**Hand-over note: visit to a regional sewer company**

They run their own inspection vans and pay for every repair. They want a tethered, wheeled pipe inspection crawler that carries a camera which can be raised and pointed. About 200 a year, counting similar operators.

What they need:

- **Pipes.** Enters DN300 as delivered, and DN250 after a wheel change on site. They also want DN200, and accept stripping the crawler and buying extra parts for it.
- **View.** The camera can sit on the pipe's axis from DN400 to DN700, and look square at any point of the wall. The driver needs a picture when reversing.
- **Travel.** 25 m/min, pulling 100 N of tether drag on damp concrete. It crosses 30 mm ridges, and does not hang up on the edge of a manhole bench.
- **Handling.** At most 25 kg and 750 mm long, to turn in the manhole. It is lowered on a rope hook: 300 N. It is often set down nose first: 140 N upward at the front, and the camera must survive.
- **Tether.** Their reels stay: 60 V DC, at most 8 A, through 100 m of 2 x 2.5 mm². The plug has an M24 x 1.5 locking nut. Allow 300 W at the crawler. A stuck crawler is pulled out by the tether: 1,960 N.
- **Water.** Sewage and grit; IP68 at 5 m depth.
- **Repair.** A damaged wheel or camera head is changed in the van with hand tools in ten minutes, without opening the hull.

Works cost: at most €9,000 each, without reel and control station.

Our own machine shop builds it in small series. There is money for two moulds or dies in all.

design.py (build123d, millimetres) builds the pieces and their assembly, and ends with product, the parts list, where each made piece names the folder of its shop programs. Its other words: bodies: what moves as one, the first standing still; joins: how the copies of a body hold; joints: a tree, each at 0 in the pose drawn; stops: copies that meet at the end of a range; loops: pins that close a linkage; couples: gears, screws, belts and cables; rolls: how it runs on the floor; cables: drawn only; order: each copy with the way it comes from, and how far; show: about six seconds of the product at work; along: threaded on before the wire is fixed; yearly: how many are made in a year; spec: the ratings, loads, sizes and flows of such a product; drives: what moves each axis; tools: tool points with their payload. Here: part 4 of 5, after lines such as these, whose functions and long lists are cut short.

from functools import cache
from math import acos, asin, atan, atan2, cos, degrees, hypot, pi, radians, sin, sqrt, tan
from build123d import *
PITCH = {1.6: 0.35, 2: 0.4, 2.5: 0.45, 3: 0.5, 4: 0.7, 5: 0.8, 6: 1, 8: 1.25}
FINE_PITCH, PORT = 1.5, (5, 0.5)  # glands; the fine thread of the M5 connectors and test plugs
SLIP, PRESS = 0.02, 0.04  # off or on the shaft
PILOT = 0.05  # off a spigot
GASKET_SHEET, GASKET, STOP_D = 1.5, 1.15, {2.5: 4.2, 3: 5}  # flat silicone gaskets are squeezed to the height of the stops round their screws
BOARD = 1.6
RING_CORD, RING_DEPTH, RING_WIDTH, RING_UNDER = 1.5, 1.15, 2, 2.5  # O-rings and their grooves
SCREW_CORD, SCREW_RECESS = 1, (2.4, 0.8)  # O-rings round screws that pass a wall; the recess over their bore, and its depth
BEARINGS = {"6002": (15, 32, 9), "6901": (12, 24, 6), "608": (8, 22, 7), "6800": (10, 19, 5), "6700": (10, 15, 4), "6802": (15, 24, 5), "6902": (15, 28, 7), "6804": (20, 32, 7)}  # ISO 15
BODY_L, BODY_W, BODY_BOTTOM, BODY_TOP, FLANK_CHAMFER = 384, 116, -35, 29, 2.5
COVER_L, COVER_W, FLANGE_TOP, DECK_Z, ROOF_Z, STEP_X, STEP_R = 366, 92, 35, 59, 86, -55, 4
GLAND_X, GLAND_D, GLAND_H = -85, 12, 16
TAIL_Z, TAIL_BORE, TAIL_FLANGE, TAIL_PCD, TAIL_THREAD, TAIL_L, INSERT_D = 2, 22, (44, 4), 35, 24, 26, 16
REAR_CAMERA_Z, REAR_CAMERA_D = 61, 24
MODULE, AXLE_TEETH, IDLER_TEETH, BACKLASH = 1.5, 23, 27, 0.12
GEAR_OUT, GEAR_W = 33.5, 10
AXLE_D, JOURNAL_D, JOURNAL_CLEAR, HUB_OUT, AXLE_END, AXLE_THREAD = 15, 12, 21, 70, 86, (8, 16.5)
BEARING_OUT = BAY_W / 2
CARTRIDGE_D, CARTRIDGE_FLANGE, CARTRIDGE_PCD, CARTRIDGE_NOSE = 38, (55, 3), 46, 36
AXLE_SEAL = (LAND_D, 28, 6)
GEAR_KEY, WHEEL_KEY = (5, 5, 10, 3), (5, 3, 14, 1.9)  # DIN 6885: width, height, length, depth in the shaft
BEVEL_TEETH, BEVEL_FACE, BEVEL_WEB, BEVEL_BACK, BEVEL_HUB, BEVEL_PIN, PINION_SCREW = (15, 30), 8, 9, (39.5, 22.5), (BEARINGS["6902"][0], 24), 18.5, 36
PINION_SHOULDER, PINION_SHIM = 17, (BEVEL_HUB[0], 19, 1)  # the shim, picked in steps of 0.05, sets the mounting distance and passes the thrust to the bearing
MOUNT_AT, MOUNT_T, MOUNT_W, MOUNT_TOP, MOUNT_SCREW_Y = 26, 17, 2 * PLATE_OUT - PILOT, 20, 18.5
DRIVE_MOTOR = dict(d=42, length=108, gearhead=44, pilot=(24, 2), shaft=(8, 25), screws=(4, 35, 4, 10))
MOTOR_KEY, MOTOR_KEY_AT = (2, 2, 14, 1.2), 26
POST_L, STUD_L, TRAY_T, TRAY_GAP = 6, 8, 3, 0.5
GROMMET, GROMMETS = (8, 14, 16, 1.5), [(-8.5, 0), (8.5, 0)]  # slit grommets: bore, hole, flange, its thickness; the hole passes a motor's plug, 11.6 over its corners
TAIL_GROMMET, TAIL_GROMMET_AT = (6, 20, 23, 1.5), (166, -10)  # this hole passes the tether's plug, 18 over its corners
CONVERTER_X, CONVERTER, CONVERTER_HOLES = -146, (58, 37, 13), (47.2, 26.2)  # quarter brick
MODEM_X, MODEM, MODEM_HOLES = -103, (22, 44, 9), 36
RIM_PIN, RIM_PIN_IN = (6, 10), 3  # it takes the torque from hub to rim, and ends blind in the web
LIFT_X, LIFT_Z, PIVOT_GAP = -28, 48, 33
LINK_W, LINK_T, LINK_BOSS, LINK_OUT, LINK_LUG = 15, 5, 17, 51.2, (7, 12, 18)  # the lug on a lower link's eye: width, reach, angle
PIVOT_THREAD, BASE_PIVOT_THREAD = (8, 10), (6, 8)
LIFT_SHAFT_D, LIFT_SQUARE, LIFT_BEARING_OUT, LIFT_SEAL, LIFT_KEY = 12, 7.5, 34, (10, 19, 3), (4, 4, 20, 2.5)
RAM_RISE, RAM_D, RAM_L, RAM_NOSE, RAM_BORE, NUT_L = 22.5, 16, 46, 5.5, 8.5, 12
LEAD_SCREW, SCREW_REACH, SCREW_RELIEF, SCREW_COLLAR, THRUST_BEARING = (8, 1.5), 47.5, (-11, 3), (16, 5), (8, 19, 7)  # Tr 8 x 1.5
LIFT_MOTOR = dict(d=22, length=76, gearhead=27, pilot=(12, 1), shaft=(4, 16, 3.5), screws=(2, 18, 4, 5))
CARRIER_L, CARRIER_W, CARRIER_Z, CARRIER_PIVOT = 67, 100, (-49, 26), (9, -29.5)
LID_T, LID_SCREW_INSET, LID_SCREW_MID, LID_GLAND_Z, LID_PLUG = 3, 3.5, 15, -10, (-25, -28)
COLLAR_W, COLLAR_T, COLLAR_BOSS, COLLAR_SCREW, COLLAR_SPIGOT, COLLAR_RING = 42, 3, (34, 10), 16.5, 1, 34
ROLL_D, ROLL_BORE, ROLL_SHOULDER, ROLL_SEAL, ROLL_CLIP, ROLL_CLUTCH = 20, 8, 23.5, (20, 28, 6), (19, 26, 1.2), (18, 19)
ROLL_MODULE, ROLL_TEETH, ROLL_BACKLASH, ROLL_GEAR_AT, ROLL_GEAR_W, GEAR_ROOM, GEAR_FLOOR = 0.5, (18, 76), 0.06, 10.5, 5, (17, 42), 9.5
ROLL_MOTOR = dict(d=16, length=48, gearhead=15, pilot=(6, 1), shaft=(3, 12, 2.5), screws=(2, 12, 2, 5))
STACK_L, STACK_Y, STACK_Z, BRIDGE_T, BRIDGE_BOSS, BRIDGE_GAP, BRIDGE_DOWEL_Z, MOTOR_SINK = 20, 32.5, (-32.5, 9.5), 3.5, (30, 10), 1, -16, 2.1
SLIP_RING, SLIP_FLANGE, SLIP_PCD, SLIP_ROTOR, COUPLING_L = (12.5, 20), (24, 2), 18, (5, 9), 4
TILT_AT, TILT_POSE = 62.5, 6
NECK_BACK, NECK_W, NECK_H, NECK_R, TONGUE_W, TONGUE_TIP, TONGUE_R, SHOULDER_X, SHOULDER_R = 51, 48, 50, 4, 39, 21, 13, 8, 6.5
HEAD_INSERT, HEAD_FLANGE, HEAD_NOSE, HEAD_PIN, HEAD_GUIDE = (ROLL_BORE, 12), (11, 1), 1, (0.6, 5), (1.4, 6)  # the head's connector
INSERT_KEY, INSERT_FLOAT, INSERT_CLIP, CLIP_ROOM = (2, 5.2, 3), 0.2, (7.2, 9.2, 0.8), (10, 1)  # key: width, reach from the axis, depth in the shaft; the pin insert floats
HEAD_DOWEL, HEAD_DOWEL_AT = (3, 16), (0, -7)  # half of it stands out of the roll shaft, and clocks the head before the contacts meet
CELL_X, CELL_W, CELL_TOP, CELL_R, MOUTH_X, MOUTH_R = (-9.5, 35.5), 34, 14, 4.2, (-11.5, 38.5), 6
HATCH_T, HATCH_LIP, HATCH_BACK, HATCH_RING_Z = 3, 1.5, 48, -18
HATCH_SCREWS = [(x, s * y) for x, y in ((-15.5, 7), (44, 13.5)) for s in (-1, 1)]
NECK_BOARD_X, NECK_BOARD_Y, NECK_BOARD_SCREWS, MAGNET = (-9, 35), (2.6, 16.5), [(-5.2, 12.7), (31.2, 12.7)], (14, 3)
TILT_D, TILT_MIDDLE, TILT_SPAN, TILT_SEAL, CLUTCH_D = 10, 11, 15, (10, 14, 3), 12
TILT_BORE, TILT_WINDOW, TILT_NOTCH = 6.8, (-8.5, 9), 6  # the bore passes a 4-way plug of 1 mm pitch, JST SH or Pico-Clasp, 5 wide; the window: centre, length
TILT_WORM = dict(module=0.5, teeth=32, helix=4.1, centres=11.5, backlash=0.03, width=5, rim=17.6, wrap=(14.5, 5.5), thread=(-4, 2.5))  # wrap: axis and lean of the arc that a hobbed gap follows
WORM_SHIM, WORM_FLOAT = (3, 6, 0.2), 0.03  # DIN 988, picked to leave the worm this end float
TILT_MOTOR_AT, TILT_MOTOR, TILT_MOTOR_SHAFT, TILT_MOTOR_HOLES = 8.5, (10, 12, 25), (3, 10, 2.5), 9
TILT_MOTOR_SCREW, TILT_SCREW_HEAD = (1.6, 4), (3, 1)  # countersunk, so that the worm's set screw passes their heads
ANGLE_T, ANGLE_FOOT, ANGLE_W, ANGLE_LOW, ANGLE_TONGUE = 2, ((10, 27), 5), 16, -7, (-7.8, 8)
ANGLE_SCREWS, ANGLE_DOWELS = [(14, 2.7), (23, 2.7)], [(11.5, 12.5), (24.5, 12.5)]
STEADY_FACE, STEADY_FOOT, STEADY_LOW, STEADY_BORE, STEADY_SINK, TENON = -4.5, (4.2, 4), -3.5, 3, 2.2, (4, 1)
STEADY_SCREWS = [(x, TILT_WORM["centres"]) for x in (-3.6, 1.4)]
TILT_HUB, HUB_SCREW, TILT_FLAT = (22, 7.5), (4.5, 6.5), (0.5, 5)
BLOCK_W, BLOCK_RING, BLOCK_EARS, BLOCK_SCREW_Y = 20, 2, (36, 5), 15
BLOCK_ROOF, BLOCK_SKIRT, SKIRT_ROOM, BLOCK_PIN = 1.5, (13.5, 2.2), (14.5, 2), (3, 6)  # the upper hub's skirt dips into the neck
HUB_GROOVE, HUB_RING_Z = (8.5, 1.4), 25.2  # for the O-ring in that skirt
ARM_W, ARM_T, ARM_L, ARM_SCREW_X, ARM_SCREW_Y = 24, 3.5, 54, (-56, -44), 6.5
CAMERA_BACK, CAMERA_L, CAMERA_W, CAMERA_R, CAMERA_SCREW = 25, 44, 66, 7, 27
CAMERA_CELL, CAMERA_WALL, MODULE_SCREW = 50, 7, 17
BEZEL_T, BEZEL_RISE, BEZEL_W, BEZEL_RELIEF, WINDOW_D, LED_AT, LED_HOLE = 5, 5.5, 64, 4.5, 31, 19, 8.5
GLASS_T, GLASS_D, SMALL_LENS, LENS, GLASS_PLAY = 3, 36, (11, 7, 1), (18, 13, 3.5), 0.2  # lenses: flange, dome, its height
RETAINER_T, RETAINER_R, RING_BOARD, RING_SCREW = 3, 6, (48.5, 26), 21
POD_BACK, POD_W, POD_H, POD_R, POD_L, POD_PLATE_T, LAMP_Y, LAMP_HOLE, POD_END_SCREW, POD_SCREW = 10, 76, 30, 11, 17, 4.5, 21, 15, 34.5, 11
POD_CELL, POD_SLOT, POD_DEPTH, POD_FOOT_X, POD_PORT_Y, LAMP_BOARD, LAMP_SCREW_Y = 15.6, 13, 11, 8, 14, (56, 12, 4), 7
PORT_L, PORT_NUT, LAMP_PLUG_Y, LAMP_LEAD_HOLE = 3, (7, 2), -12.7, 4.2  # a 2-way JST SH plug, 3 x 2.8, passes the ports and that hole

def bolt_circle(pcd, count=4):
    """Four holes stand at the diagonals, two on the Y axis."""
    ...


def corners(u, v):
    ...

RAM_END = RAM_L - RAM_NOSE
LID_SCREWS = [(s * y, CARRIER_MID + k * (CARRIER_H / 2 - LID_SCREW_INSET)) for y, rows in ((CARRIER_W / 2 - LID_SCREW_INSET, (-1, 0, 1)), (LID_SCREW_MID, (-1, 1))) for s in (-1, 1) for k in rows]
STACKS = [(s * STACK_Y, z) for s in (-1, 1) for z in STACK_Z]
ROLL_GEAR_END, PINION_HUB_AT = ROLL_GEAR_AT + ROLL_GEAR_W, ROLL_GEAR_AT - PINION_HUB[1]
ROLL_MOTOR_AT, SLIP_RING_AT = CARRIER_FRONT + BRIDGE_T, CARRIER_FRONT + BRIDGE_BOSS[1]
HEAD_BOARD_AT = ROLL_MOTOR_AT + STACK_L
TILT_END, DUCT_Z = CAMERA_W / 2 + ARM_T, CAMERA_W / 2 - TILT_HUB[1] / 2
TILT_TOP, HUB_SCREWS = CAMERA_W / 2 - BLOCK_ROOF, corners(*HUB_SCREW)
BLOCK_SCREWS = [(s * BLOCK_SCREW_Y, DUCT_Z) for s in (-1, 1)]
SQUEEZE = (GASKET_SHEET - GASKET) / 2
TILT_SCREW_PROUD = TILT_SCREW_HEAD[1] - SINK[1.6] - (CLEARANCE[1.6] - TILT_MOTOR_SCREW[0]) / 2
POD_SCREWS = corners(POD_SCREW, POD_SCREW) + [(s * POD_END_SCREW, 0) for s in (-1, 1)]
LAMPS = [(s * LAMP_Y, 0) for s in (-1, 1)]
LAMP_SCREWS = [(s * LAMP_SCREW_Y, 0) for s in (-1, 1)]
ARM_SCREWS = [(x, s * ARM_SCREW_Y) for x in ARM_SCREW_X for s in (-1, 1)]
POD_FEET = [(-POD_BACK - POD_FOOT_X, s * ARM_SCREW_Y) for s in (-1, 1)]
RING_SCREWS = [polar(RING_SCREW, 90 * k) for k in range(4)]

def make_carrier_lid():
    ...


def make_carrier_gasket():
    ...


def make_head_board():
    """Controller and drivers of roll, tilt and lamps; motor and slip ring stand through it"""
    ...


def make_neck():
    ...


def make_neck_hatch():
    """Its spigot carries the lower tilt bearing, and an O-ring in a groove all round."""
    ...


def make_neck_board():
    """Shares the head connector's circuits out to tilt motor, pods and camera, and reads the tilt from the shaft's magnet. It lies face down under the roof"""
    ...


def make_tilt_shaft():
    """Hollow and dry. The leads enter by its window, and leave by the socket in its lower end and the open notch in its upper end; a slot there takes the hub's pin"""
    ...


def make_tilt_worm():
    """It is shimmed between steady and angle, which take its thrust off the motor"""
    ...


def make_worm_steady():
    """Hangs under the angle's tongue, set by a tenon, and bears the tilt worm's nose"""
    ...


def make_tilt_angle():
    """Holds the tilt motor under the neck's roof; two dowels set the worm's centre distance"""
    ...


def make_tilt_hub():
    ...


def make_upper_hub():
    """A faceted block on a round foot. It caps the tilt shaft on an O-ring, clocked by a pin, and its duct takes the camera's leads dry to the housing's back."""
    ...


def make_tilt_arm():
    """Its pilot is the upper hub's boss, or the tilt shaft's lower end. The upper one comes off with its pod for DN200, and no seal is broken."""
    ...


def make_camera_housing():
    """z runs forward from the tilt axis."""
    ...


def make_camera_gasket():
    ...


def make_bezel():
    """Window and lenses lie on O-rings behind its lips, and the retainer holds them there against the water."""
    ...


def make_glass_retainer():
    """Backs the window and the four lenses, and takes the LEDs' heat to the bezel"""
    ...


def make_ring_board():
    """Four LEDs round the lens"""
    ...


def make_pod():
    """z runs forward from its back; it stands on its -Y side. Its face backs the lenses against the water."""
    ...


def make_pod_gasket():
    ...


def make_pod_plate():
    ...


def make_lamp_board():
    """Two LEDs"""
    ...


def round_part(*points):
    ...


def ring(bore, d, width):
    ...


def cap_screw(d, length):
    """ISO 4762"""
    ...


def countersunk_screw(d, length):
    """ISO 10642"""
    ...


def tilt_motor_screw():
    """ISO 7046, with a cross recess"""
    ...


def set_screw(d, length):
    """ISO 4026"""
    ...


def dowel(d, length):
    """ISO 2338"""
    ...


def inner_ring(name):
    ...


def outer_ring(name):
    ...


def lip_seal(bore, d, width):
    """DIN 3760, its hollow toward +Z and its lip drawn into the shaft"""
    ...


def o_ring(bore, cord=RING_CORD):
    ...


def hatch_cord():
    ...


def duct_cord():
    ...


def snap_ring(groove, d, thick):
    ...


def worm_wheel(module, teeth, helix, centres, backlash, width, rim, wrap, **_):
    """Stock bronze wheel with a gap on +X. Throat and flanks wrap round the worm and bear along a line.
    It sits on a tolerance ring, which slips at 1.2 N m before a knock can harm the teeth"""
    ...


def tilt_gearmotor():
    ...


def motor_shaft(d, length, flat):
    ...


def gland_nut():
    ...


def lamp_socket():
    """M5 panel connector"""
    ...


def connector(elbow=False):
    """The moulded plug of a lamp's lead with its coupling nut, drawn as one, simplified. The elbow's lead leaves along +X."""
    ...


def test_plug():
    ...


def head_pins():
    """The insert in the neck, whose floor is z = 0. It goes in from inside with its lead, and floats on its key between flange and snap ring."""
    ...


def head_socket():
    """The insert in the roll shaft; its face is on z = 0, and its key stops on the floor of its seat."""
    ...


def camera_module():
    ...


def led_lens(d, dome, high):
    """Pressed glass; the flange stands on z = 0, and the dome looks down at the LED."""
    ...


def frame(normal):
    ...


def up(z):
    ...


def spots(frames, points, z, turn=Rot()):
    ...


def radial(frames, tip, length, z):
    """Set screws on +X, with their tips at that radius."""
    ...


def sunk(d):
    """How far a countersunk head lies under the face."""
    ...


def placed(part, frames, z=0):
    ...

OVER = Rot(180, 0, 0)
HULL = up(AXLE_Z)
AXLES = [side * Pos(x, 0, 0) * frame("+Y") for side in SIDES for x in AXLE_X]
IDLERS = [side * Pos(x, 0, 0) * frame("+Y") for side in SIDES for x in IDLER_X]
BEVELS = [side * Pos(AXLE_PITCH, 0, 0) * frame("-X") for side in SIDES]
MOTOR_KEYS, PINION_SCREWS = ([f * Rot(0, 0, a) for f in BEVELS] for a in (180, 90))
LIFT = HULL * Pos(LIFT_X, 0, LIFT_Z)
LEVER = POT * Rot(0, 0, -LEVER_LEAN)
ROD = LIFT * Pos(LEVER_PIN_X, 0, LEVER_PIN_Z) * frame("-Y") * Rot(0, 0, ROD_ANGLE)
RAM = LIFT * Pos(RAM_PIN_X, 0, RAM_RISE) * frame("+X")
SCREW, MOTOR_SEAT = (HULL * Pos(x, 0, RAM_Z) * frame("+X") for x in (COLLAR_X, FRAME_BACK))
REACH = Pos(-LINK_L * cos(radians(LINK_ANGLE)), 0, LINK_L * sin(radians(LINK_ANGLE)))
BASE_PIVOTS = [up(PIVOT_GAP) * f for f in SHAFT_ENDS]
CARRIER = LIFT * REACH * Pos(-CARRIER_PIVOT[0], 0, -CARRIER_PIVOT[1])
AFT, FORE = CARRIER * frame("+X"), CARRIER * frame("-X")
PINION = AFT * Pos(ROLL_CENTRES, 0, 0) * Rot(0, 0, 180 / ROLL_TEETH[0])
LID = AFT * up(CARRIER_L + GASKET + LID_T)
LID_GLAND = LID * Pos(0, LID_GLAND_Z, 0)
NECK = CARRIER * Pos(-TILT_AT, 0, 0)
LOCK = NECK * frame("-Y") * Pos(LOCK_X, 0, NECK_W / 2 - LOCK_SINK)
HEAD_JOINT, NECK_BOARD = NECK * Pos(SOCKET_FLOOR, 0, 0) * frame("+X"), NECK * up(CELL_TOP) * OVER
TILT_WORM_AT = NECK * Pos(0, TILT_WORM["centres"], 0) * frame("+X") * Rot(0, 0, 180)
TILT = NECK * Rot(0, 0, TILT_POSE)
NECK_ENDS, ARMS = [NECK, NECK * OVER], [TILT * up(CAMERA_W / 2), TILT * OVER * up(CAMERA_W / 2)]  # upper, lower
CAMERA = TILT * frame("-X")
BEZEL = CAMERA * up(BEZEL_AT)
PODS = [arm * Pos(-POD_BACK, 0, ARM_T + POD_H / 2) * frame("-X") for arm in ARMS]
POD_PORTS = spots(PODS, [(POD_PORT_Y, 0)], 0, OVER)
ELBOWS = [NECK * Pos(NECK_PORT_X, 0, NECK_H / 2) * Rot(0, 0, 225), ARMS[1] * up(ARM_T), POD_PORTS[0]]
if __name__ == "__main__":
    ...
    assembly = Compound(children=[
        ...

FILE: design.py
        *placed(cap_screw(2, 6), spots([AFT], bolt_circle(SLIP_PCD, 2), SLIP_RING_AT + SLIP_FLANGE[1])),  # Slip ring screw
        HEAD_JOINT * up(HEAD_NOSE) * head_socket(),  # Head socket-1
        HEAD_JOINT * Pos(*HEAD_DOWEL_AT, -HEAD_DOWEL[1] / 2) * dowel(*HEAD_DOWEL),  # Head dowel-1
        AFT * up(HEAD_BOARD_AT) * make_head_board(),  # Head board-1
        *placed(cap_screw(3, 6), spots([AFT], STACKS, HEAD_BOARD_AT + BOARD)),  # Head board screw
        AFT * up(CARRIER_L - SQUEEZE) * make_carrier_gasket(),  # Carrier gasket-1
        AFT * up(CARRIER_L + GASKET) * make_carrier_lid(),  # Carrier lid-1
        LID_GLAND * up(-LID_T - 2.8) * gland_nut(),  # Gland nut-1
        *placed(cap_screw(3, 10), spots([LID], LID_SCREWS, 0)),  # Lid screw
        *placed(test_plug(), [LID * Pos(*LID_PLUG, 0), ARMS[0] * up(ARM_T)]),  # Test plug

        AFT * up(NECK_BACK - TILT_AT - 2.5) * o_ring(ROLL_D - RING_UNDER),  # Neck O-ring-1
        NECK * make_neck(),  # Neck-1
        LOCK * cap_screw(5, 14),  # Lock screw-1
        HEAD_JOINT * head_pins(),  # Head plug-1
        HEAD_JOINT * up(-CLIP_ROOM[1]) * Rot(0, 0, -75) * snap_ring(*INSERT_CLIP),  # Plug clip-1
        NECK_BOARD * make_neck_board(),  # Neck board-1
        *placed(cap_screw(2, 6), spots([NECK_BOARD], NECK_BOARD_SCREWS, BOARD)),  # Neck board screw
        *placed(inner_ring("6700"), NECK_ENDS, TILT_SPAN),  # Tilt bearing inner
        *placed(outer_ring("6700"), NECK_ENDS, TILT_SPAN),  # Tilt bearing outer
        *placed(lip_seal(*TILT_SEAL), NECK_ENDS, TILT_SPAN + BEARINGS["6700"][2]),  # Tilt seal
        NECK * make_tilt_angle(),  # Tilt angle-1
        *placed(dowel(2, 8), spots([NECK], ANGLE_DOWELS, CELL_TOP - 4)),  # Angle dowel
        *placed(cap_screw(2, 10), spots([NECK], ANGLE_SCREWS, CELL_TOP - ANGLE_FOOT[1], OVER)),  # Angle screw
        TILT_WORM_AT * up(TILT_MOTOR_AT) * tilt_gearmotor(),  # Tilt motor-1
        TILT_WORM_AT * up(TILT_MOTOR_AT) * motor_shaft(*TILT_MOTOR_SHAFT),  # Tilt motor shaft-1
        *placed(tilt_motor_screw(), spots([TILT_WORM_AT], bolt_circle(TILT_MOTOR_HOLES, 2), TILT_MOTOR_AT - ANGLE_T - TILT_SCREW_PROUD, OVER)),  # Tilt motor screw
        TILT_WORM_AT * make_tilt_worm(),  # Tilt worm-1
        TILT_WORM_AT * up(STEADY_FACE) * ring(*WORM_SHIM),  # Worm shim-1
        NECK * make_worm_steady(),  # Worm steady-1
        *placed(cap_screw(2, 6), spots([NECK], STEADY_SCREWS, CELL_TOP - STEADY_SINK)),  # Steady screw
        TILT * make_tilt_shaft(),  # Tilt shaft-1
        TILT * up(CELL_TOP - BOARD - MAGNET[1]) * ring(TILT_MIDDLE + PILOT, *MAGNET),  # Tilt magnet-1
        TILT * up(-TILT_WORM["width"] / 2) * ring(TILT_MIDDLE - PRESS, CLUTCH_D + PRESS, TILT_WORM["width"]),  # Tolerance ring-1
        NECK * Rot(0, 0, 90 + 180 / TILT_WORM["teeth"]) * worm_wheel(**TILT_WORM),  # Tilt wheel-1
        NECK * up(HATCH_RING_Z) * hatch_cord(),  # Hatch seal-1
        NECK * make_neck_hatch(),  # Neck hatch-1
        *placed(cap_screw(2.5, 8), spots([NECK], HATCH_SCREWS, -NECK_H / 2, OVER)),  # Hatch screw
        ARMS[0] * make_upper_hub(),  # Upper hub-1
        TILT * Pos(TILT_BORE / 2, 0, DUCT_Z) * frame("+X") * dowel(*BLOCK_PIN),  # Hub pin-1
        TILT * up(HUB_RING_Z) * o_ring(HUB_GROOVE[0], SCREW_CORD),  # Hub O-ring-1
        CAMERA * Pos(0, DUCT_Z, CAMERA_BACK - SCREW_RECESS[1] / 2) * duct_cord(),  # Duct O-ring-1
        *placed(cap_screw(2.5, 10), spots([CAMERA], BLOCK_SCREWS, CAMERA_BACK - BLOCK_EARS[1], OVER)),  # Block screw
        ARMS[1] * make_tilt_hub(),  # Tilt hub-1
        *placed(set_screw(3, 6), radial(ARMS[1:], TILT_D / 2 - TILT_FLAT[0], 6, -TILT_HUB[1] / 2)),  # Hub set screw
        *placed(make_tilt_arm(), ARMS),  # Tilt arm
        *placed(cap_screw(2, 8), spots(ARMS, HUB_SCREWS, ARM_T)),  # Hub screw
        *placed(cap_screw(3, 8), spots(ARMS, ARM_SCREWS, ARM_T)),  # Arm screw
        *placed(lamp_socket(), ELBOWS + POD_PORTS[1:]),  # Lamp socket
        *placed(connector(elbow=True), ELBOWS),  # Elbow connector
        CAMERA * make_camera_housing(),  # Camera housing-1
        CAMERA * up(CAMERA_BACK + CAMERA_WALL) * camera_module(),  # Front camera-1
        *placed(cap_screw(2.5, 6), spots([CAMERA], corners(MODULE_SCREW, MODULE_SCREW), CAMERA_BACK + CAMERA_WALL + 2)),  # Camera screw
        BEZEL * up(-GASKET - SQUEEZE) * make_camera_gasket(),  # Camera gasket-1
        BEZEL * make_bezel(),  # Bezel-1
        BEZEL * up(RETAINER_T) * round_part((0, 0), (GLASS_D, 0), (GLASS_D, GLASS_T), (0, GLASS_T)),  # Window-1
        BEZEL * up(RETAINER_T + GLASS_T + RING_DEPTH / 2) * o_ring(GLASS_D - 2 * RING_CORD),  # Window O-ring-1
        *placed(led_lens(*SMALL_LENS), spots([BEZEL], corners(LED_AT, LED_AT), RETAINER_T)),  # Small lens
        *placed(o_ring(SMALL_LENS[0] - 2 * RING_CORD), spots([BEZEL], corners(LED_AT, LED_AT), RETAINER_T + GLASS_T + RING_DEPTH / 2)),  # Small lens O-ring
        BEZEL * make_glass_retainer(),  # Glass retainer-1
        BEZEL * up(-BOARD) * make_ring_board(),  # Ring board-1
        *placed(cap_screw(2, 8), spots([BEZEL], RING_SCREWS, -BOARD, OVER)),  # Ring board screw
        *placed(cap_screw(3, 12), spots([BEZEL], corners(CAMERA_SCREW, CAMERA_SCREW), BEZEL_T)),  # Bezel screw
        *placed(make_pod(), PODS),  # Pod
        *placed(countersunk_screw(3, 8), spots(ARMS, POD_FEET, sunk(3), OVER)),  # Pod foot screw
        POD_PORTS[1] * connector(),  # Pod connector-1
        *placed(make_lamp_board(), PODS, POD_L - POD_DEPTH),  # Lamp board
        *placed(cap_screw(2, 5), spots(PODS, LAMP_SCREWS, POD_L - POD_DEPTH + BOARD)),  # Lamp board screw
        *placed(make_pod_gasket(), PODS, POD_L - SQUEEZE),  # Pod gasket
        *placed(make_pod_plate(), PODS, POD_L + GASKET),  # Pod plate
        *placed(led_lens(*LENS), spots(PODS, LAMPS, POD_L)),  # Lamp lens
        *placed(o_ring(LENS[0] - 2 * RING_CORD), spots(PODS, LAMPS, POD_L + GLASS_T + RING_DEPTH / 2)),  # Lamp lens O-ring
        *placed(cap_screw(2.5, 10), spots(PODS, POD_SCREWS, POD_L + GASKET + POD_PLATE_T)),  # Pod screw
    ])


# ---------------------------------------------------------------- the product
def point(f, *p):
    return [round(v, 3) for v in (f * Pos(*(p or (0, 0, 0)))).position]


def way(f, *v):
    return [round(c, 5) for c in (f * Pos(*(v or (0, 0, 1)))).position - f.position]


def named(name, *numbers):
    return [f"{name}-{n}" for n in numbers]


def run(name, count, k=0):
    """The k-th set of so many copies."""
    return named(name, *range(k * count + 1, (k + 1) * count + 1))


def bearing(name, n):
    return [f"{name} bearing inner-{n}", f"{name} bearing outer-{n}"]


def thread(d, start, end, male=False, pitch=None):
    return {"male": male, "d": d, "pitch": pitch or PITCH[d], "from": list(start), "to": list(end)}


def blind(d, points, depth):
    return [thread(d, (u, v, 0), (u, v, depth)) for u, v in points]


def motor_threads(motor):
    return blind(motor["screws"][0], bolt_circle(*motor["screws"][1:3]), motor["screws"][3])


def made(material, finish, *names, **more):
    return {name: {"folder": name.lower().replace(" ", "_"), "material": material, "finish": finish, **more} for name in names}


def bought(what, *names, **more):
    return {name: {"bought": what, **more} for name in names}


def unit(what, fixed, moving, grams, finish="steel", material="steel", **more):
    return {fixed: {"bought": what, "material": material, "finish": finish, "grams": grams[0], **more}, moving: {"bought": what, "material": material, "finish": finish, "grams": grams[1]}}


def put(copies, toward=None, travel=30, **more):
    step = {"put": [copies] if isinstance(copies, str) else copies, **more}
    return {**step, "from": list(toward), "travel": travel} if toward else step


def group(name, *steps):
    return {"group": name, "steps": list(steps)}


def hinge(name, on, moves, f, axis, **more):
    return {"name": name, "type": "hinge", "on": on, "moves": moves, "at": point(f), "axis": list(axis), **more}


def cable(d, *stations, finish="black rubber"):
    """Stations: (body, frame, point, direction)."""
    return {"d": d, "finish": finish, "through": [[body, point(f, *p), way(f, *v)] for body, f, p, v in stations]}


def inside(d, *stations, body="frame", f=HULL, finish="black rubber"):
    return cable(d, *[(body, f, p, v) for p, v in stations], finish=finish)


X, Y, Z, NX, NY, NZ = (1, 0, 0), (0, 1, 0), (0, 0, 1), (-1, 0, 0), (0, -1, 0), (0, 0, -1)
ALU, STAINLESS, MARINE, PLATE, GEAR_STEEL, BRONZE = "aluminium 6061-T6", "stainless steel 303", "stainless steel 316", "stainless steel 304", "alloy steel 42CrMo4", "phosphor bronze"
ORANGE, BLACK, BRIGHT = "#c4571c anodised aluminium", "#121214 anodised aluminium", "aluminium"
STEEL = dict(finish="stainless steel")
SEAL = dict(material="rubber NBR", finish="black rubber")
NICKEL = dict(material="brass", finish="nickel")
WHEELS = ["left drive", "left middle", "left rear", "right drive", "right middle", "right front"]
AXLE_NAMES = [f"{kind} axle-{n}" for n in (1, 2) for kind in ("Driven", "Middle", "Corner")]
WHEEL_PARTS = [[f"{hub_} hub-{n}", f"{size} rim-{n}", f"{size} tyre-{n}", f"{bolt} bolt-{n}"] for s in (1, 2)
               for hub_, size, bolt, n in (("Long", "Large", "Long wheel", s), ("Short", "Small", "Wheel", s), ("Long", "Large", "Long wheel", s + 2))]
HANDS = ("left", "right")
PORT_THREAD = [thread(PORT[0], (0, 0, 0), (0, 0, -PORT_L), True, PORT[1])]

PIECES = {
    **made(ALU, ORANGE, "Body", "Neck", "Neck hatch", "Camera housing", "Bezel", "Pod", "Pod plate"),
    **made(ALU, BLACK, "Cover", "Carrier"),
    **made(ALU, BRIGHT, "Gear plate", "Motor mount", "Cartridge", "Large rim", "Small rim", "Tray", "Lift frame", "Motor flange", "Roll bridge", "Tilt arm", "Glass retainer"),
    **made("aluminium 5052-H32", BRIGHT, "Badge"),
    **made(STAINLESS, "stainless steel", "Tail housing", "Long hub", "Short hub", "Wheel washer", "Shaft cap", "Link collar", "Pivot spacer", "Collar", "Tilt hub", "Upper hub"),
    **made(MARINE, "stainless steel", "Driven axle", "Middle axle", "Roll shaft", "Tilt shaft"),  # ground under size and hard-chromed under their lip seals
    **made(MARINE, "stainless steel", "Corner axle", folder="middle_axle"),
    **made(STAINLESS, "stainless steel", "Pivot screw", threads=[thread(PIVOT_THREAD[0], (0, 0, -2), (0, 0, -PIVOT_THREAD[1]), male=True)]),
    **made("stainless steel 17-4 PH", "stainless steel", "Base pivot screw", threads=[thread(BASE_PIVOT_THREAD[0], (0, 0, -1.6), (0, 0, -BASE_PIVOT_THREAD[1]), male=True)]),  # hardened to 1,000 MPa yield: the lifting hoop hangs on them
    **made(PLATE, "stainless steel", "Cable guard", "Lower link", "Upper link", "Carrier lid"),
    **made("stainless steel 420", "stainless steel", "Front hoop", "Hoop foot", "Lifting hoop", "Lift shaft"),
    **made(GEAR_STEEL, "steel", "Axle gear", "Idler gear", "Idler pin", "Lift lever", "Roll pinion", "Tilt worm"),
    **made(GEAR_STEEL, "steel", "Lift screw", threads=[thread(LEAD_SCREW[0], (0, 0, SCREW_RELIEF[0]), (0, 0, -SCREW_REACH), True, LEAD_SCREW[1])]),
    **made(BRONZE, "bronze", "Lift ram", threads=[thread(LEAD_SCREW[0], (0, 0, RAM_END), (0, 0, RAM_END - NUT_L), False, LEAD_SCREW[1])]),
    **made(BRONZE, "bronze", "Lift rod"),
    **made("brass C360", "brass", "Roll gear", "Tilt angle", "Worm steady"),
    **made("rubber NR", "black rubber", "Large tyre", "Small tyre"),
    **made("silicone", "white rubber", "Carrier gasket", "Camera gasket", "Pod gasket"),
    **made("FR4", "green", "Main board", "Head board", "Neck board"),
    **made("FR4", "white", "Ring board", "Lamp board"),
    **unit("DC motor 42 mm, 24 V 75 W, with 43:1 gearhead, keyed shaft and Hall encoder", "Drive motor", "Drive motor shaft", (790, 11), threads=motor_threads(DRIVE_MOTOR)),
    **unit("DC motor 22 mm, 24 V 16 W, with 44:1 gearhead and Hall encoder", "Lift motor", "Lift motor shaft", (135, 1.7), threads=motor_threads(LIFT_MOTOR)),
    **unit("DC motor 16 mm, 12 V 2.5 W, with 250:1 gearhead and Hall encoder", "Roll motor", "Roll motor shaft", (42, 0.8), threads=motor_threads(ROLL_MOTOR)),
    **unit("DC motor 12 mm, 12 V 1.5 W, with 75:1 gearhead", "Tilt motor", "Tilt motor shaft", (10, 0.9), threads=blind(1.6, bolt_circle(TILT_MOTOR_HOLES, 2), 3)),
    **unit("thrust ball bearing F8-19M, 8 x 19 x 7, 3.4 kN static", "Thrust bearing outer", "Thrust bearing inner", (5.5, 3.5)),
    **unit("deep-groove ball bearing 6700, 10 x 15 x 4, sealed, 0.85 kN dynamic, 0.43 kN static", "Tilt bearing outer", "Tilt bearing inner", (1.1, 0.8)),
    **unit("hollow-shaft potentiometer 10 kOhm, bore 12", "Potentiometer", "Potentiometer rotor", (4, 0.7), "blue plastic", "acetal (POM)"),
    **unit("capsule slip ring 12.5 mm, 12 circuits of 2 A", "Slip ring", "Slip ring rotor", (6, 1), "black plastic", "acetal (POM)"),
    **bought("straight bevel gear, module 1.5, 30 teeth, bore 12, hardened", "Bevel wheel", material="steel", finish="blackened steel", grams=73),
    **bought("straight bevel gear, module 1.5, 15 teeth, bore 8 with keyway, hub ground to 15 k5 up to a shoulder, hardened", "Bevel pinion", material="steel", finish="blackened steel", grams=28,
             threads=[thread(4, (0, 4, PINION_SCREW), (0, BEVEL_HUB[0] / 2, PINION_SCREW))]),
    **bought("throated worm wheel, CuSn12, module 0.5, 32 teeth, for a right-hand worm of 7 pitch diameter, bore 12", "Tilt wheel", material="bronze", finish="bronze", grams=4.3),
    **{name: {"bought": what % size, "material": "spring steel", "finish": "steel"} for name, what, size in (
        ("Pinion shim", "precision shim ring %g x %g x %g", PINION_SHIM), ("Worm shim", "shim ring DIN 988 %g x %g x %g", WORM_SHIM))},
    **bought("DC-DC converter, quarter brick, 36 to 75 V in (100 V for 0.1 s), 24 V 400 W out", "Converter", material="aluminium", finish="black plastic", grams=85,
             threads=blind(3, corners(CONVERTER_HOLES[0] / 2, CONVERTER_HOLES[1] / 2), 7)),
    **bought("two-wire Ethernet modem with two single-pair 100BASE-T1 ports and a serial port, 12 V 2 W", "Modem", material="aluminium", finish="aluminium", grams=18,
             threads=blind(3, bolt_circle(MODEM_HOLES, 2), 7)),
    **bought("network camera module, 5 megapixels, single-pair 100BASE-T1, with lens, video encoder and gravity sensor, 12 V 3 W", "Front camera", material="aluminium", finish="black plastic", grams=55),
    **bought("sealed rear camera M24 x 1.5 with sealing ring, 5 megapixels, single-pair 100BASE-T1, with four 3 W LEDs, 12 V 14 W", "Rear camera", material="stainless steel", grams=75, **STEEL,
             threads=[thread(REAR_CAMERA_D, (0, 0, 0), (0, 0, -8), True, FINE_PITCH)]),
    **bought("keyed insert, 6 pins with leading earth and lagging pilot, 250 V 13 A, IP68", "Tether socket", material="PBT", finish="black plastic", grams=7),
    **bought("floating keyed pin insert 8 mm, 12 contacts of 1.5 A", "Head plug", material="PBT", finish="black plastic", grams=0.6),
    **bought("keyed socket insert 8 mm, 12 contacts of 1.5 A", "Head socket", material="PBT", finish="black plastic", grams=1.2),
    **bought("air fill valve M8 with sealing ring and cap", "Fill valve", **NICKEL, grams=13, threads=[thread(8, (0, 0, 0), (0, 0, -8), True)]),
    **bought("cable gland M12 x 1.5 with sealing ring, IP68, nickel-plated brass", "Cable gland", **NICKEL, grams=16, threads=[thread(GLAND_D, (0, 0, 0), (0, 0, -6), True, FINE_PITCH)]),
    **bought("gland lock nut M12 x 1.5", "Gland nut", **NICKEL, grams=2, threads=[thread(GLAND_D, (0, 0, 0), (0, 0, 2.8), False, FINE_PITCH)]),
    **bought("potted M5 x 0.5 panel connector with sealing ring, pigtail and JST SH plug, 2 x 1 A, IP68", "Lamp socket", **NICKEL, grams=1.2,
             threads=PORT_THREAD + [thread(PORT[0], (0, 0, PORT_NUT[1]), (0, 0, PORT_NUT[1] + PORT_L), True, PORT[1])]),
    **{name: {"bought": f"moulded {plug_} M5 x 0.5 plug of a lamp lead, 2 x 1 A, IP68", "material": "brass", "finish": "black plastic", "grams": grams,
              "threads": [thread(PORT[0], (0, 0, PORT_NUT[1]), (0, 0, PORT_NUT[1] + PORT_L), False, PORT[1])]} for name, plug_, grams in (("Pod connector", "straight", 0.8), ("Elbow connector", "elbow", 1.2))},
    **bought("screw plug M5 x 0.5 with sealing ring", "Test plug", material="stainless steel", **STEEL, grams=1.3, threads=PORT_THREAD),
    **{name: {"bought": f"hexagon standoff M3 x {length}, male and female", **NICKEL, "grams": grams,
              "threads": [thread(3, (0, 0, 0), (0, 0, -STUD_L), True), thread(3, (0, 0, length), (0, 0, length - POST_L + 1))]}
       for name, length, grams in (("Standoff", POST_L, 1.5), ("Stack standoff", STACK_L, 4.5))},
    **bought("sapphire window 36 x 3", "Window", material="glass", finish="clear", grams=12),
    **bought("flanged LED lens 18 mm, toughened borosilicate glass", "Lamp lens", material="glass", finish="clear", grams=2.3),
    **bought("flanged LED lens 11 mm, toughened borosilicate glass", "Small lens", material="glass", finish="clear", grams=0.7),
    **bought("flanged polymer bush 10 x 12 x 6", "Pivot bush", material="acetal (POM)", finish="grey plastic", grams=0.5),
    **bought("sintered bronze bush 6 x 8 x 4", "Pinion bush", material="bronze", finish="bronze", grams=0.6),
    **bought("ring magnet 14 x 11 x 3, NdFeB N42, magnetised across", "Tilt magnet", material="steel", finish="nickel", grams=1.2),
    **bought("polyurethane buffer 10 x 15 with M4 stud, 90 Shore A", "Buffer", material="TPU", finish="black rubber", grams=2.5,
             threads=[thread(4, (0, 0, 0), (0, 0, 1 + BODY_TOP - FLANGE_TOP), True)]),
    **{name: {"bought": "slit grommet, bore %g, for a hole of %g in a wall of 3" % size[:2], **SEAL} for name, size in (("Grommet", GROMMET), ("Tail grommet", TAIL_GROMMET))},
    **bought("P-clip for a cable of 6", "Cable clip", material="PA6", finish="white plastic", grams=0.3),
    **bought("crimp ring terminal M4, 2.5 mm2", "Earth terminal", material="copper", finish="steel", grams=0.8),
    **{name: {"bought": what, "material": "silicone", "finish": "white rubber"} for name, what in (
        ("Tail bush", "cable bush, bore 7, for a hole of 14"), ("Rotor sleeve", "silicone sleeve, for a shaft of 5 in a bore of 8"))},
    # The waves of the tolerance rings are drawn smooth
    **bought("tolerance ring 11 x 12 x 5", "Tolerance ring", material="spring steel", finish="steel", grams=0.2),
    **bought("tolerance ring 18 x 19 x 5", "Roll tolerance ring", material="spring steel", finish="steel", grams=0.4),
    **bought("O-ring 285 x 2 NBR", "Cover seal", **SEAL, grams=3.5), **bought("O-ring 46 x 1.5 NBR", "Hatch seal", **SEAL, grams=0.3), **bought("O-ring 6.5 x 1 NBR", "Duct O-ring", **SEAL),
    **{name: {"bought": "shaft lip seal DIN 3760 %g x %g x %g NBR" % size, **SEAL} for name, size in (("Axle seal", AXLE_SEAL), ("Lift seal", LIFT_SEAL), ("Roll seal", ROLL_SEAL), ("Tilt seal", TILT_SEAL))},

    **{f"{name} O-ring": {"bought": f"ORING {bore}x{RING_CORD}"} for name, bore in (
        ("Cartridge", CARTRIDGE_D - RING_UNDER), ("Tail", TAIL_BORE - RING_UNDER), ("Neck", ROLL_D - RING_UNDER), ("Collar", COLLAR_RING),
        *[(name, round(d - 2 * RING_CORD)) for name, d in (("Window", GLASS_D), ("Small lens", SMALL_LENS[0]), ("Lamp lens", LENS[0]))])},
    **{f"{name} O-ring": {"bought": f"ORING {bore}x{SCREW_CORD}"} for name, bore in (("Screw", 5), ("Plug", 4), ("Hub", HUB_GROOVE[0]))},
    **{name: {"bought": "parallel key DIN 6885 %g x %g x %g" % size[:3], "material": "steel", "finish": "steel"} for name, size in (("Gear key", GEAR_KEY), ("Motor key", MOTOR_KEY), ("Lift key", LIFT_KEY))},
    **bought("parallel key DIN 6885 %g x %g x %g, A4" % WHEEL_KEY[:3], "Wheel key", material="stainless steel", **STEEL),
    **bought("spring lock washer DIN 127 B8, A4", "Spring washer", material="stainless steel", **STEEL, grams=1.8),
    **{name: {"bought": f"circlip DIN 471 {d}", "material": "spring steel", "finish": "blackened steel", "flexible": True} for name, d in (("Axle circlip", AXLE_D), ("Roll circlip", ROLL_D))},
    **bought("snap ring for a shaft of 8", "Plug clip", material="spring steel", finish="blackened steel", flexible=True),
    **{f"{name} bearing {part}": {"bought": f"BEARING {size}"} for part in ("inner", "outer")
       for name, size in (("Axle", "6002"), ("Journal", "6901"), ("Idler", "608"), ("Pinion", "6902"), ("Lift", "6800"), ("Roll", "6804"), ("Bridge", "6802"))},
    **{f"{name} screw": {"bought": f"ISO4762 M{size}", **STEEL} for size, names in {
        "2x5": ["Roll motor", "Lamp board"], "2x6": ["Lift motor", "Slip ring", "Neck board", "Steady"], "2x8": ["Hub", "Ring board"], "2x10": ["Angle"],
        "2.5x6": ["Camera"], "2.5x8": ["Cap", "Hatch"], "2.5x10": ["Pod", "Block"], "3x6": ["Main board", "Potentiometer", "Head board"],
        "3x8": ["Collar", "Arm"], "3x10": ["Tray", "Flange", "Lid"], "3x12": ["Bezel"], "4x6": ["Earth"], "4x10": ["Tail", "Cartridge", "Foot"], "4x12": ["Cover", "Roof", "Rim cap"],
        "4x16": ["Guard"], "4x25": ["Drive motor"], "4x50": ["Mount"], "4x55": ["Floor"], "5x12": ["Link"], "5x14": ["Lock"]}.items() for name in names},
    **{f"{name} set screw": {"bought": f"ISO4026 M{size}"} for name, size in (("Pinion", "4x4"), ("Collar", "3x6"), ("Lever", "4x4"), ("Small", "2x2"))},
    **bought("ISO4026 M3x6", "Hub set screw", **STEEL), **bought("ISO4762 M4x6", "Grease plug", **STEEL),
    **bought("ISO10642 M4x12", "Rim screw", **STEEL), **bought("ISO10642 M3x8", "Converter screw", "Modem screw", "Pod foot screw", **STEEL),
    **bought("countersunk screw ISO 7046 M%g x %g, A2" % TILT_MOTOR_SCREW, "Tilt motor screw", material="stainless steel", **STEEL,
             threads=[thread(TILT_MOTOR_SCREW[0], (0, 0, -TILT_SCREW_HEAD[1]), (0, 0, -TILT_MOTOR_SCREW[1]), True)]),
    **bought("ISO4017 M8x20", "Wheel bolt", **STEEL), **bought("ISO4017 M8x40", "Long wheel bolt", **STEEL),
    **bought("ISO7089 M4", "Roof washer", **STEEL), **bought("ISO7089 M10", "Pivot washer", **STEEL), **bought("ISO2338 %gx%g" % RIM_PIN, "Rim pin", **STEEL),
    **bought("ISO2338 %gx%g" % HEAD_DOWEL, "Head dowel", **STEEL), **bought("ISO2338 %gx%g" % BLOCK_PIN, "Hub pin", **STEEL),
    **{name: {"bought": f"ISO2338 {size}"} for name, size in (("Plate dowel", "4x12"), ("Bevel pin", "4x24"), ("Lever pin", "5x16"), ("Ram pin", "5x14"), ("Bridge dowel", "3x8"), ("Angle dowel", "2x8"))},
}
PIECES["Cover"]["threads"] = [thread(BASE_PIVOT_THREAD[0], (LIFT_X, s * COVER_W / 2, LIFT_Z + PIVOT_GAP), (LIFT_X, s * (COVER_W / 2 - BASE_PIVOT_THREAD[1] - 1.5), LIFT_Z + PIVOT_GAP)) for s in (-1, 1)]
PIECES["Carrier"]["threads"] = [thread(PIVOT_THREAD[0], (s * CARRIER_W / 2, z, CARRIER_PIVOT[0]), (s * (CARRIER_W / 2 - PIVOT_THREAD[1] - 1.9), z, CARRIER_PIVOT[0]))
                                for s in (-1, 1) for z in (CARRIER_PIVOT[1], CARRIER_PIVOT[1] + PIVOT_GAP)]

# All screws, the pivot screws and set screws too, go in with medium thread locker, which is not listed as a join
BODIES = {"frame": ["Body-1"]}
JOINTS, COUPLES, JOINS = [], [], [[dowel_, "Body-1", "press"] for dowel_ in run("Plate dowel", 8)]
ORDER = [put("Body-1"), put(run("Plate dowel", 8), Z, 70)]
for s, hand in enumerate(HANDS):
    n, out, back, motor = s + 1, way(AXLES[3 * s]), way(AXLES[3 * s], *NZ), way(BEVELS[s])
    for k in range(6 * s + 1, 6 * s + 7):
        BODIES[f"idler {k}"] = [f"Idler gear-{k}", f"Idler bearing outer-{k}"]
        JOINTS.append(hinge(f"idler {k}", "frame", f"idler {k}", IDLERS[k - 1] * up(GEAR_OUT + GEAR_W / 2), Y))
        JOINS += [[f"Idler pin-{k}", f"Gear plate-{n}", "press"], [f"Idler bearing inner-{k}", f"Idler pin-{k}", "press"], [f"Idler bearing outer-{k}", f"Idler gear-{k}", "press"]]
        ORDER.append(group(f"idler {k}", put(f"Idler gear-{k}"), put(bearing("Idler", k), out, 12), put(f"Idler pin-{k}", out, 25)))
    ORDER += [group(f"{hand} plate", put(f"Gear plate-{n}"), *[put(bearing("Journal", k), out, 12) for k in range(3 * s + 1, 3 * s + 4)], *[put(f"@idler {k}", out, 25) for k in range(6 * s + 1, 6 * s + 7)]),
              put(f"@{hand} plate", Z, 70), put(run("Floor screw", 4, s), Z, 70)]
    for k in range(3 * s + 1, 3 * s + 4):
        name, shaft, (hub_, rim_, tyre_, _) = WHEELS[k - 1], AXLE_NAMES[k - 1], WHEEL_PARTS[k - 1]
        BODIES[name] = [shaft, *WHEEL_PARTS[k - 1], *run("Rim screw", 4, k - 1),
                        *[f"{part}-{k}" for part in ("Axle gear", "Gear key", "Axle circlip", "Axle bearing inner", "Journal bearing inner", "Wheel key", "Rim pin", "Rim cap screw", "Wheel washer", "Spring washer")]]
        JOINTS.append(hinge(name, "frame", name, AXLES[k - 1] * up(BEARING_OUT), Y))
        JOINS += [[f"Axle bearing inner-{k}", shaft, "press"], [f"Journal bearing inner-{k}", shaft, "press"], [f"Journal bearing outer-{k}", f"Gear plate-{n}", "press"],
                  [f"Axle bearing outer-{k}", f"Cartridge-{k}", "press"], [f"Gear key-{k}", shaft, "press"], [f"Wheel key-{k}", shaft, "press"], [f"Axle circlip-{k}", shaft, "snap"],
                  [tyre_, rim_, "overmould"], [f"Rim pin-{k}", hub_, "press"], *[[seal, f"Cartridge-{k}", "press"] for seal in run("Axle seal", 2, k - 1)]]
        ORDER += [group(f"{name} axle", put(shaft), put(bearing("Axle", k), back, 50), put(f"Gear key-{k}", way(AXLES[k - 1], *X), 10), put(f"Axle gear-{k}", back, 40), put(f"Axle circlip-{k}", back, 30)),
                  put(f"@{name} axle", out, 60),
                  group(f"{name} cartridge", put(f"Cartridge-{k}"), *[put(seal, back, 25) for seal in run("Axle seal", 2, k - 1)], put(f"Cartridge O-ring-{k}", back, 15)),
                  put(f"@{name} cartridge", out, 70)]
    ORDER += [put(run("Cartridge screw", 12, s), out, 15), put(f"Bevel wheel-{n}", path=[[17 * c for c in back], [0, 0, 70]]), put(f"Bevel pin-{n}", Z, 50)]
    BODIES[f"{hand} drive"] += [f"Bevel wheel-{n}", f"Bevel pin-{n}"]
    BODIES[f"{hand} motor"] = [f"{part}-{n}" for part in ("Drive motor shaft", "Motor key", "Bevel pinion", "Pinion shim", "Pinion set screw", "Pinion bearing inner")]
    JOINS += [[f"{a}-{n}", f"{b}-{n}", "press"] for a, b in (("Bevel pin", "Bevel wheel"), ("Motor key", "Drive motor shaft"), ("Pinion bearing inner", "Bevel pinion"), ("Pinion bearing outer", "Motor mount"))]
    JOINTS.append(hinge(f"{hand} motor", "frame", f"{hand} motor", BEVELS[s] * up(MOUNT_AT + MOUNT_T), X))
    COUPLES.append({"follows": f"{hand} motor", "drive": f"{hand} drive", "ratio": BEVEL_TEETH[1] / BEVEL_TEETH[0], "between": [f"Bevel pinion-{n}", f"Bevel wheel-{n}"]})
    train = [(WHEELS[3 * s + j // 4], f"Axle gear-{3 * s + j // 4 + 1}", AXLE_TEETH) if j % 4 == 0 else (f"idler {6 * s + j - j // 4}", f"Idler gear-{6 * s + j - j // 4}", IDLER_TEETH) for j in range(9)]
    COUPLES += [{"follows": b[0], "drive": a[0], "ratio": -a[2] / b[2], "between": [b[1], a[1]]} for a, b in zip(train, train[1:])]
for s, hand in enumerate(HANDS):
    n, motor, apex = s + 1, way(BEVELS[s]), way(BEVELS[s], *NZ)
    ORDER += [group(f"{hand} gearmotor", put([f"Drive motor-{n}", f"Drive motor shaft-{n}"]), put(f"Motor key-{n}", way(MOTOR_KEYS[s], *X), 10)),
              group(f"{hand} pinion", put(f"Bevel pinion-{n}"), put(f"Pinion shim-{n}", motor, 20), put(bearing("Pinion", n), motor, 20)),
              group(f"{hand} motor", put(f"Motor mount-{n}"), put(f"@{hand} pinion", apex, 20), put(f"@{hand} gearmotor", motor),
                    put(run("Drive motor screw", 4, s), apex, 35), put(f"Pinion set screw-{n}", Z, 25)),
              put(f"@{hand} motor", path=[[9 * c for c in motor], [0, 0, 70]]), put(run("Mount screw", 2, s), Z, 70)]

BODIES.update({
    "lift screw": ["Lift screw-1", "Lift motor shaft-1", "Collar set screw-1", *run("Thrust bearing inner", 2)],
    "ram": ["Lift ram-1", "Ram pin-1"],
    "rod": ["Lift rod-1"],
    "lower links": ["Lift shaft-1", "Lift key-1", "Lift lever-1", "Lever pin-1", "Lever set screw-1", "Potentiometer rotor-1", *run("Lift bearing inner", 2), *run("Lower link", 2), *run("Link collar", 2),
                    *run("Link screw", 2), *named("Pivot bush", 1, 3)],
    "left upper link": ["Upper link-1", *named("Pivot bush", 2, 5)],
    "right upper link": ["Upper link-2", *named("Pivot bush", 4, 6)],
    "lifting hoop": ["Lifting hoop-1"],
    "carrier": [*[f"{name}-1" for name in ("Carrier", "Collar", "Collar O-ring", "Roll seal", "Roll bearing outer", "Bridge bearing outer", "Pinion bush", "Roll bridge", "Roll motor", "Slip ring", "Head board",
                                           "Carrier gasket", "Carrier lid", "Gland nut", "Test plug")],
                "Cable gland-2", *[copy for name in ("Bridge dowel", "Roll motor screw", "Slip ring screw") for copy in run(name, 2)],
                *[copy for name in ("Pivot screw", "Pivot washer", "Collar screw", "Stack standoff", "Head board screw") for copy in run(name, 4)], *run("Lid screw", len(LID_SCREWS))],
    "roll pinion": ["Roll pinion-1", "Roll motor shaft-1", "Small set screw-1"],
    "neck": [*[f"{name}-1" for name in ("Neck", "Roll shaft", "Roll bearing inner", "Bridge bearing inner", "Roll tolerance ring", "Roll gear", "Roll circlip", "Slip ring rotor", "Rotor sleeve", "Head socket",
                                        "Head dowel", "Head plug", "Plug clip", "Neck O-ring", "Lock screw", "Neck board", "Tilt angle", "Tilt motor", "Worm steady", "Worm shim", "Hatch seal", "Neck hatch",
                                        "Lamp socket", "Elbow connector")], "Screw O-ring-5",
             *[copy for name in ("Tilt bearing outer", "Tilt seal", "Angle screw", "Angle dowel", "Steady screw", "Tilt motor screw", "Neck board screw") for copy in run(name, 2)], *run("Hatch screw", 4)],
    "tilt worm": ["Tilt worm-1", "Tilt motor shaft-1", "Small set screw-2"],
    "camera": [*[f"{name}-1" for name in ("Camera housing", "Tilt shaft", "Tilt wheel", "Tolerance ring", "Tilt magnet", "Upper hub", "Hub pin", "Hub O-ring", "Duct O-ring", "Tilt hub", "Hub set screw", "Pod connector",
                                          "Front camera", "Camera gasket", "Bezel", "Window", "Window O-ring", "Glass retainer", "Ring board")], "Test plug-2", *named("Elbow connector", 2, 3), *named("Lamp socket", 2, 3, 4),
               *[copy for name in ("Tilt bearing inner", "Block screw", "Tilt arm", "Pod", "Lamp board", "Pod gasket", "Pod plate") for copy in run(name, 2)],
               *[copy for name in ("Camera screw", "Small lens", "Small lens O-ring", "Ring board screw", "Bezel screw", "Pod foot screw", "Lamp board screw", "Lamp lens", "Lamp lens O-ring") for copy in run(name, 4)],
               *run("Hub screw", 8), *run("Arm screw", 8), *run("Pod screw", 12)],
})
LIFT_RANGE, BAIL_RANGE = 55, 111.7
JOINTS += [
    hinge("lift", "frame", "lower links", LIFT, Y, range=[-LIFT_RANGE, 0]),
    hinge("rod", "lower links", "rod", ROD, Y),
    {"name": "ram", "type": "slide", "on": "frame", "moves": "ram", "at": point(RAM, 0, 0, RAM_END / 2), "axis": list(X)},
    hinge("lift screw", "frame", "lift screw", SCREW, X),
    hinge("level", "lower links", "carrier", LIFT * REACH, Y),
    *[hinge(f"{hand} upper link", "frame", f"{hand} upper link", f * up(LINK_OUT), Y) for hand, f in zip(HANDS, BASE_PIVOTS)],
    hinge("lifting hoop", "frame", "lifting hoop", LIFT * up(PIVOT_GAP), Y, range=[-BAIL_RANGE, 0], holds_by="hand"),
    hinge("head roll", "carrier", "neck", CARRIER, X),
    hinge("roll pinion", "carrier", "roll pinion", PINION * up(ROLL_GEAR_END), X),
    hinge("head tilt", "neck", "camera", NECK, Z, range=[-90 - TILT_POSE, 90 - TILT_POSE]),
    hinge("tilt worm", "neck", "tilt worm", TILT_WORM_AT, X),
]
COUPLES += [
    {"follows": "lift screw", "drive": "ram", "ratio": -360 / LEAD_SCREW[1], "between": ["Lift screw-1", "Lift ram-1"]},
    {"follows": "roll pinion", "drive": "head roll", "ratio": -ROLL_TEETH[1] / ROLL_TEETH[0], "between": ["Roll pinion-1", "Roll gear-1"]},
    {"follows": "tilt worm", "drive": "head tilt", "ratio": TILT_WORM["teeth"], "between": ["Tilt worm-1", "Tilt wheel-1"]},
]
JOINS += [
    *[[f"{a}-1", f"{b}-1", "glue"] for a, b in (("Badge", "Cover"), ("Tether socket", "Tail housing"), ("Head socket", "Roll shaft"), ("Tilt magnet", "Tilt shaft"), ("Hub pin", "Upper hub"))],
    *[["Front hoop-1", foot, "weld"] for foot in run("Hoop foot", 2)], *[[seal, "Cover-1", "press"] for seal in run("Lift seal", 4)],
    *[[f"Pivot bush-{k + 1}", eye, "press"] for k, eye in enumerate(["Lower link-1", "Upper link-1", "Lower link-2", "Upper link-2", "Upper link-1", "Upper link-2"])],
    *[[f"{name}-{n}", seat, "press"] for n in (1, 2) for name, seat in (
        ("Thrust bearing inner", "Lift screw-1"), ("Thrust bearing outer", "Lift frame-1"), ("Lift bearing inner", "Lift shaft-1"), ("Lift bearing outer", "Cover-1"),
        ("Bridge dowel", "Carrier-1"), ("Angle dowel", "Neck-1"), ("Tilt bearing inner", "Tilt shaft-1"),
        ("Tilt bearing outer", ("Neck-1", "Neck hatch-1")[n - 1]), ("Tilt seal", ("Neck-1", "Neck hatch-1")[n - 1]))],
    *[[f"{a}-1", f"{b}-1", "press"] for a, b in (
        ("Tail bush", "Tail housing"), ("Lift key", "Lift shaft"), ("Lever pin", "Lift lever"), ("Ram pin", "Lift ram"), ("Potentiometer rotor", "Lift shaft"), ("Roll seal", "Collar"),
        ("Roll bearing inner", "Roll shaft"), ("Roll bearing outer", "Carrier"), ("Bridge bearing inner", "Roll shaft"), ("Bridge bearing outer", "Roll bridge"), ("Pinion bush", "Carrier"),
        ("Roll tolerance ring", "Roll shaft"), ("Roll gear", "Roll tolerance ring"), ("Rotor sleeve", "Slip ring rotor"), ("Rotor sleeve", "Roll shaft"),
        ("Head dowel", "Roll shaft"), ("Tolerance ring", "Tilt shaft"), ("Tilt wheel", "Tolerance ring"))],
    ["Roll circlip-1", "Roll shaft-1", "snap"], ["Plug clip-1", "Head plug-1", "snap"], *[[grommet_, "Tray-1", "snap"] for grommet_ in [*run("Grommet", 2), "Tail grommet-1"]],
]
AHEAD, BEHIND, FLANKS, POLES = way(CAMERA), way(CAMERA, *NZ), (NY, Y), (Z, NZ)
ORDER += [
    group("tail", put("Tail housing-1"), put("Tail O-ring-1", NX, 10), put("Tail bush-1", NX, 10), put("Tether socket-1", X)), put("@tail", X, 15), put(run("Tail screw", 4), X),
    put("Earth terminal-1", Z, 70), put("Earth screw-1", Z, 70), put("Fill valve-1", X, 15), put("Plug O-ring-1", NY, 10), put("Grease plug-1", NY, 15),
    group("tray", put("Tray-1"), put("Converter-1", Z, 10), put(run("Converter screw", 4), NZ, 15), put("Modem-1", Z, 10), put(run("Modem screw", 2), NZ, 15)),
    # The finished leads of motors and tether come up through the bare holes as the tray goes down; the slit grommets follow.
    put("@tray", Z, 15), put([*run("Grommet", 2), "Tail grommet-1"], Z, 10),
    put(run("Cable clip", 3), Z, 15), put(run("Tray screw", 6), Z, 20), put(run("Standoff", 6), Z, 20), put("Main board-1", Z, 15), put(run("Main board screw", 6), Z, 15),
    group("lift motor", put("Motor flange-1"), put(["Lift motor-1", "Lift motor shaft-1"], X, 20), put(run("Lift motor screw", 4), NX, 15)),
    group("knuckle", put("Lift rod-1"), put("Lift ram-1", X, 15), put("Ram pin-1", Y, 20), put("Lift lever-1", NX, 25), put("Lever pin-1", Y, 20)),
    group("lift screw", put("Lift screw-1"), put(bearing("Thrust", 1), NX, 55), put(bearing("Thrust", 2), X, 15)),
    group("lift drive", put("Lift frame-1"), put("@knuckle", NX, 100), put("@lift screw", X, 70), put("@lift motor", X), put(run("Flange screw", 2), X, 15),
          put("Collar set screw-1", NZ, 20), put(["Potentiometer-1", "Potentiometer rotor-1"], NZ, 10), put("Potentiometer screw-1", NZ, 25), put(run("Screw O-ring", 4), Z, 10)),
    group("lift shaft", put("Lift shaft-1"), put("Lift key-1", way(LEVER, *X), 10)),
    group("cover", put("Cover-1"), put("Rear camera-1", X), put("@lift drive", NZ, 60), put(run("Roof washer", 2), Z, 10), put(run("Roof screw", 2), Z, 20),
          put("@lift shaft", NY, 120), put("Lever set screw-1", way(LEVER, *NX), 20),
          *[step for k, out in enumerate(FLANKS) for step in (put(bearing("Lift", k + 1), out, 25), *[put(seal, out, 20) for seal in run("Lift seal", 2, k)[::-1]],
                                                              put(f"Shaft cap-{k + 1}", out, 15), put(run("Cap screw", 4, k), out, 15))],
          put("Cable gland-1", Z, 15), put("Badge-1", Z, 10), put(run("Buffer", 2), Z, 10)),
    put("Cover seal-1", Z, 25), put("@cover", Z), put(run("Cover screw", 18), Z, 80), put("Cable guard-1", Z, 10), put(run("Guard screw", 2), Z, 20),
    group("roll shaft", put("Roll shaft-1"), put("Head dowel-1", NX, 15), put(bearing("Roll", 1), X), put("Roll circlip-1", X, 20)),
    group("collar", put("Collar-1"), put("Roll seal-1", X, 15)),
    group("roll drive", put("Roll bridge-1"), put(bearing("Bridge", 1), NX, 10), put(["Roll motor-1", "Roll motor shaft-1"], X, 15), put(run("Roll motor screw", 2), NX, 15), put("Roll pinion-1", NX, 15),
          put("Small set screw-1", way(PINION, *X), 10), put(["Slip ring-1", "Slip ring rotor-1"], X, 15), put(run("Slip ring screw", 2), X, 25), put("Rotor sleeve-1", NX, 10)),
    group("lid", put("Carrier lid-1"), put("Cable gland-2", X, 10), put("Gland nut-1", NX, 10)),
    group("carrier", put("Carrier-1"), put(["Pinion bush-1", *run("Bridge dowel", 2)], X, 70), put("@roll shaft", NX, 35), put("Collar O-ring-1", NX), put("@collar", NX), put(run("Collar screw", 4), NX, 15),
          put("Neck O-ring-1", NX, 15), put("Roll tolerance ring-1", X, 65), put("Roll gear-1", X, 65), put("@roll drive", X, 70), put("Head socket-1", NX, 15),
          put(run("Stack standoff", 4), X, 60), put("Head board-1", X, 35), put(run("Head board screw", 4), X, 35), put("Carrier gasket-1", X, 10), put("@lid", X, 10),
          put(run("Lid screw", len(LID_SCREWS)), X, 15), put("Test plug-1", X, 10)),
    *[step for k, (hand, out, back) in enumerate(zip(HANDS, FLANKS, FLANKS[::-1])) for step in (
        group(f"{hand} lower link", put(f"Lower link-{k + 1}"), put(f"Pivot bush-{2 * k + 1}", back, 10)),
        put(f"@{hand} lower link", out, 15), put(f"Link collar-{k + 1}", out, 10), put(f"Link screw-{k + 1}", out, 20))],
    put("@carrier", Z, 60),
    *[step for k, (hand, out, back) in enumerate(zip(HANDS, FLANKS, FLANKS[::-1])) for step in (
        group(f"{hand} upper link", put(f"Upper link-{k + 1}"), put(named("Pivot bush", 2 * k + 2, k + 5), back, 10)),
        put(f"Pivot spacer-{k + 1}", out, 20), put(f"@{hand} upper link", out, 20), put(named("Pivot washer", 2 * k + 1, 2 * k + 2, k + 5), out, 10), put(run("Pivot screw", 2, k), out, 25))],
    put("Lifting hoop-1", X, 40), *[put(f"Base pivot screw-{k + 1}", out) for k, out in enumerate(FLANKS)],
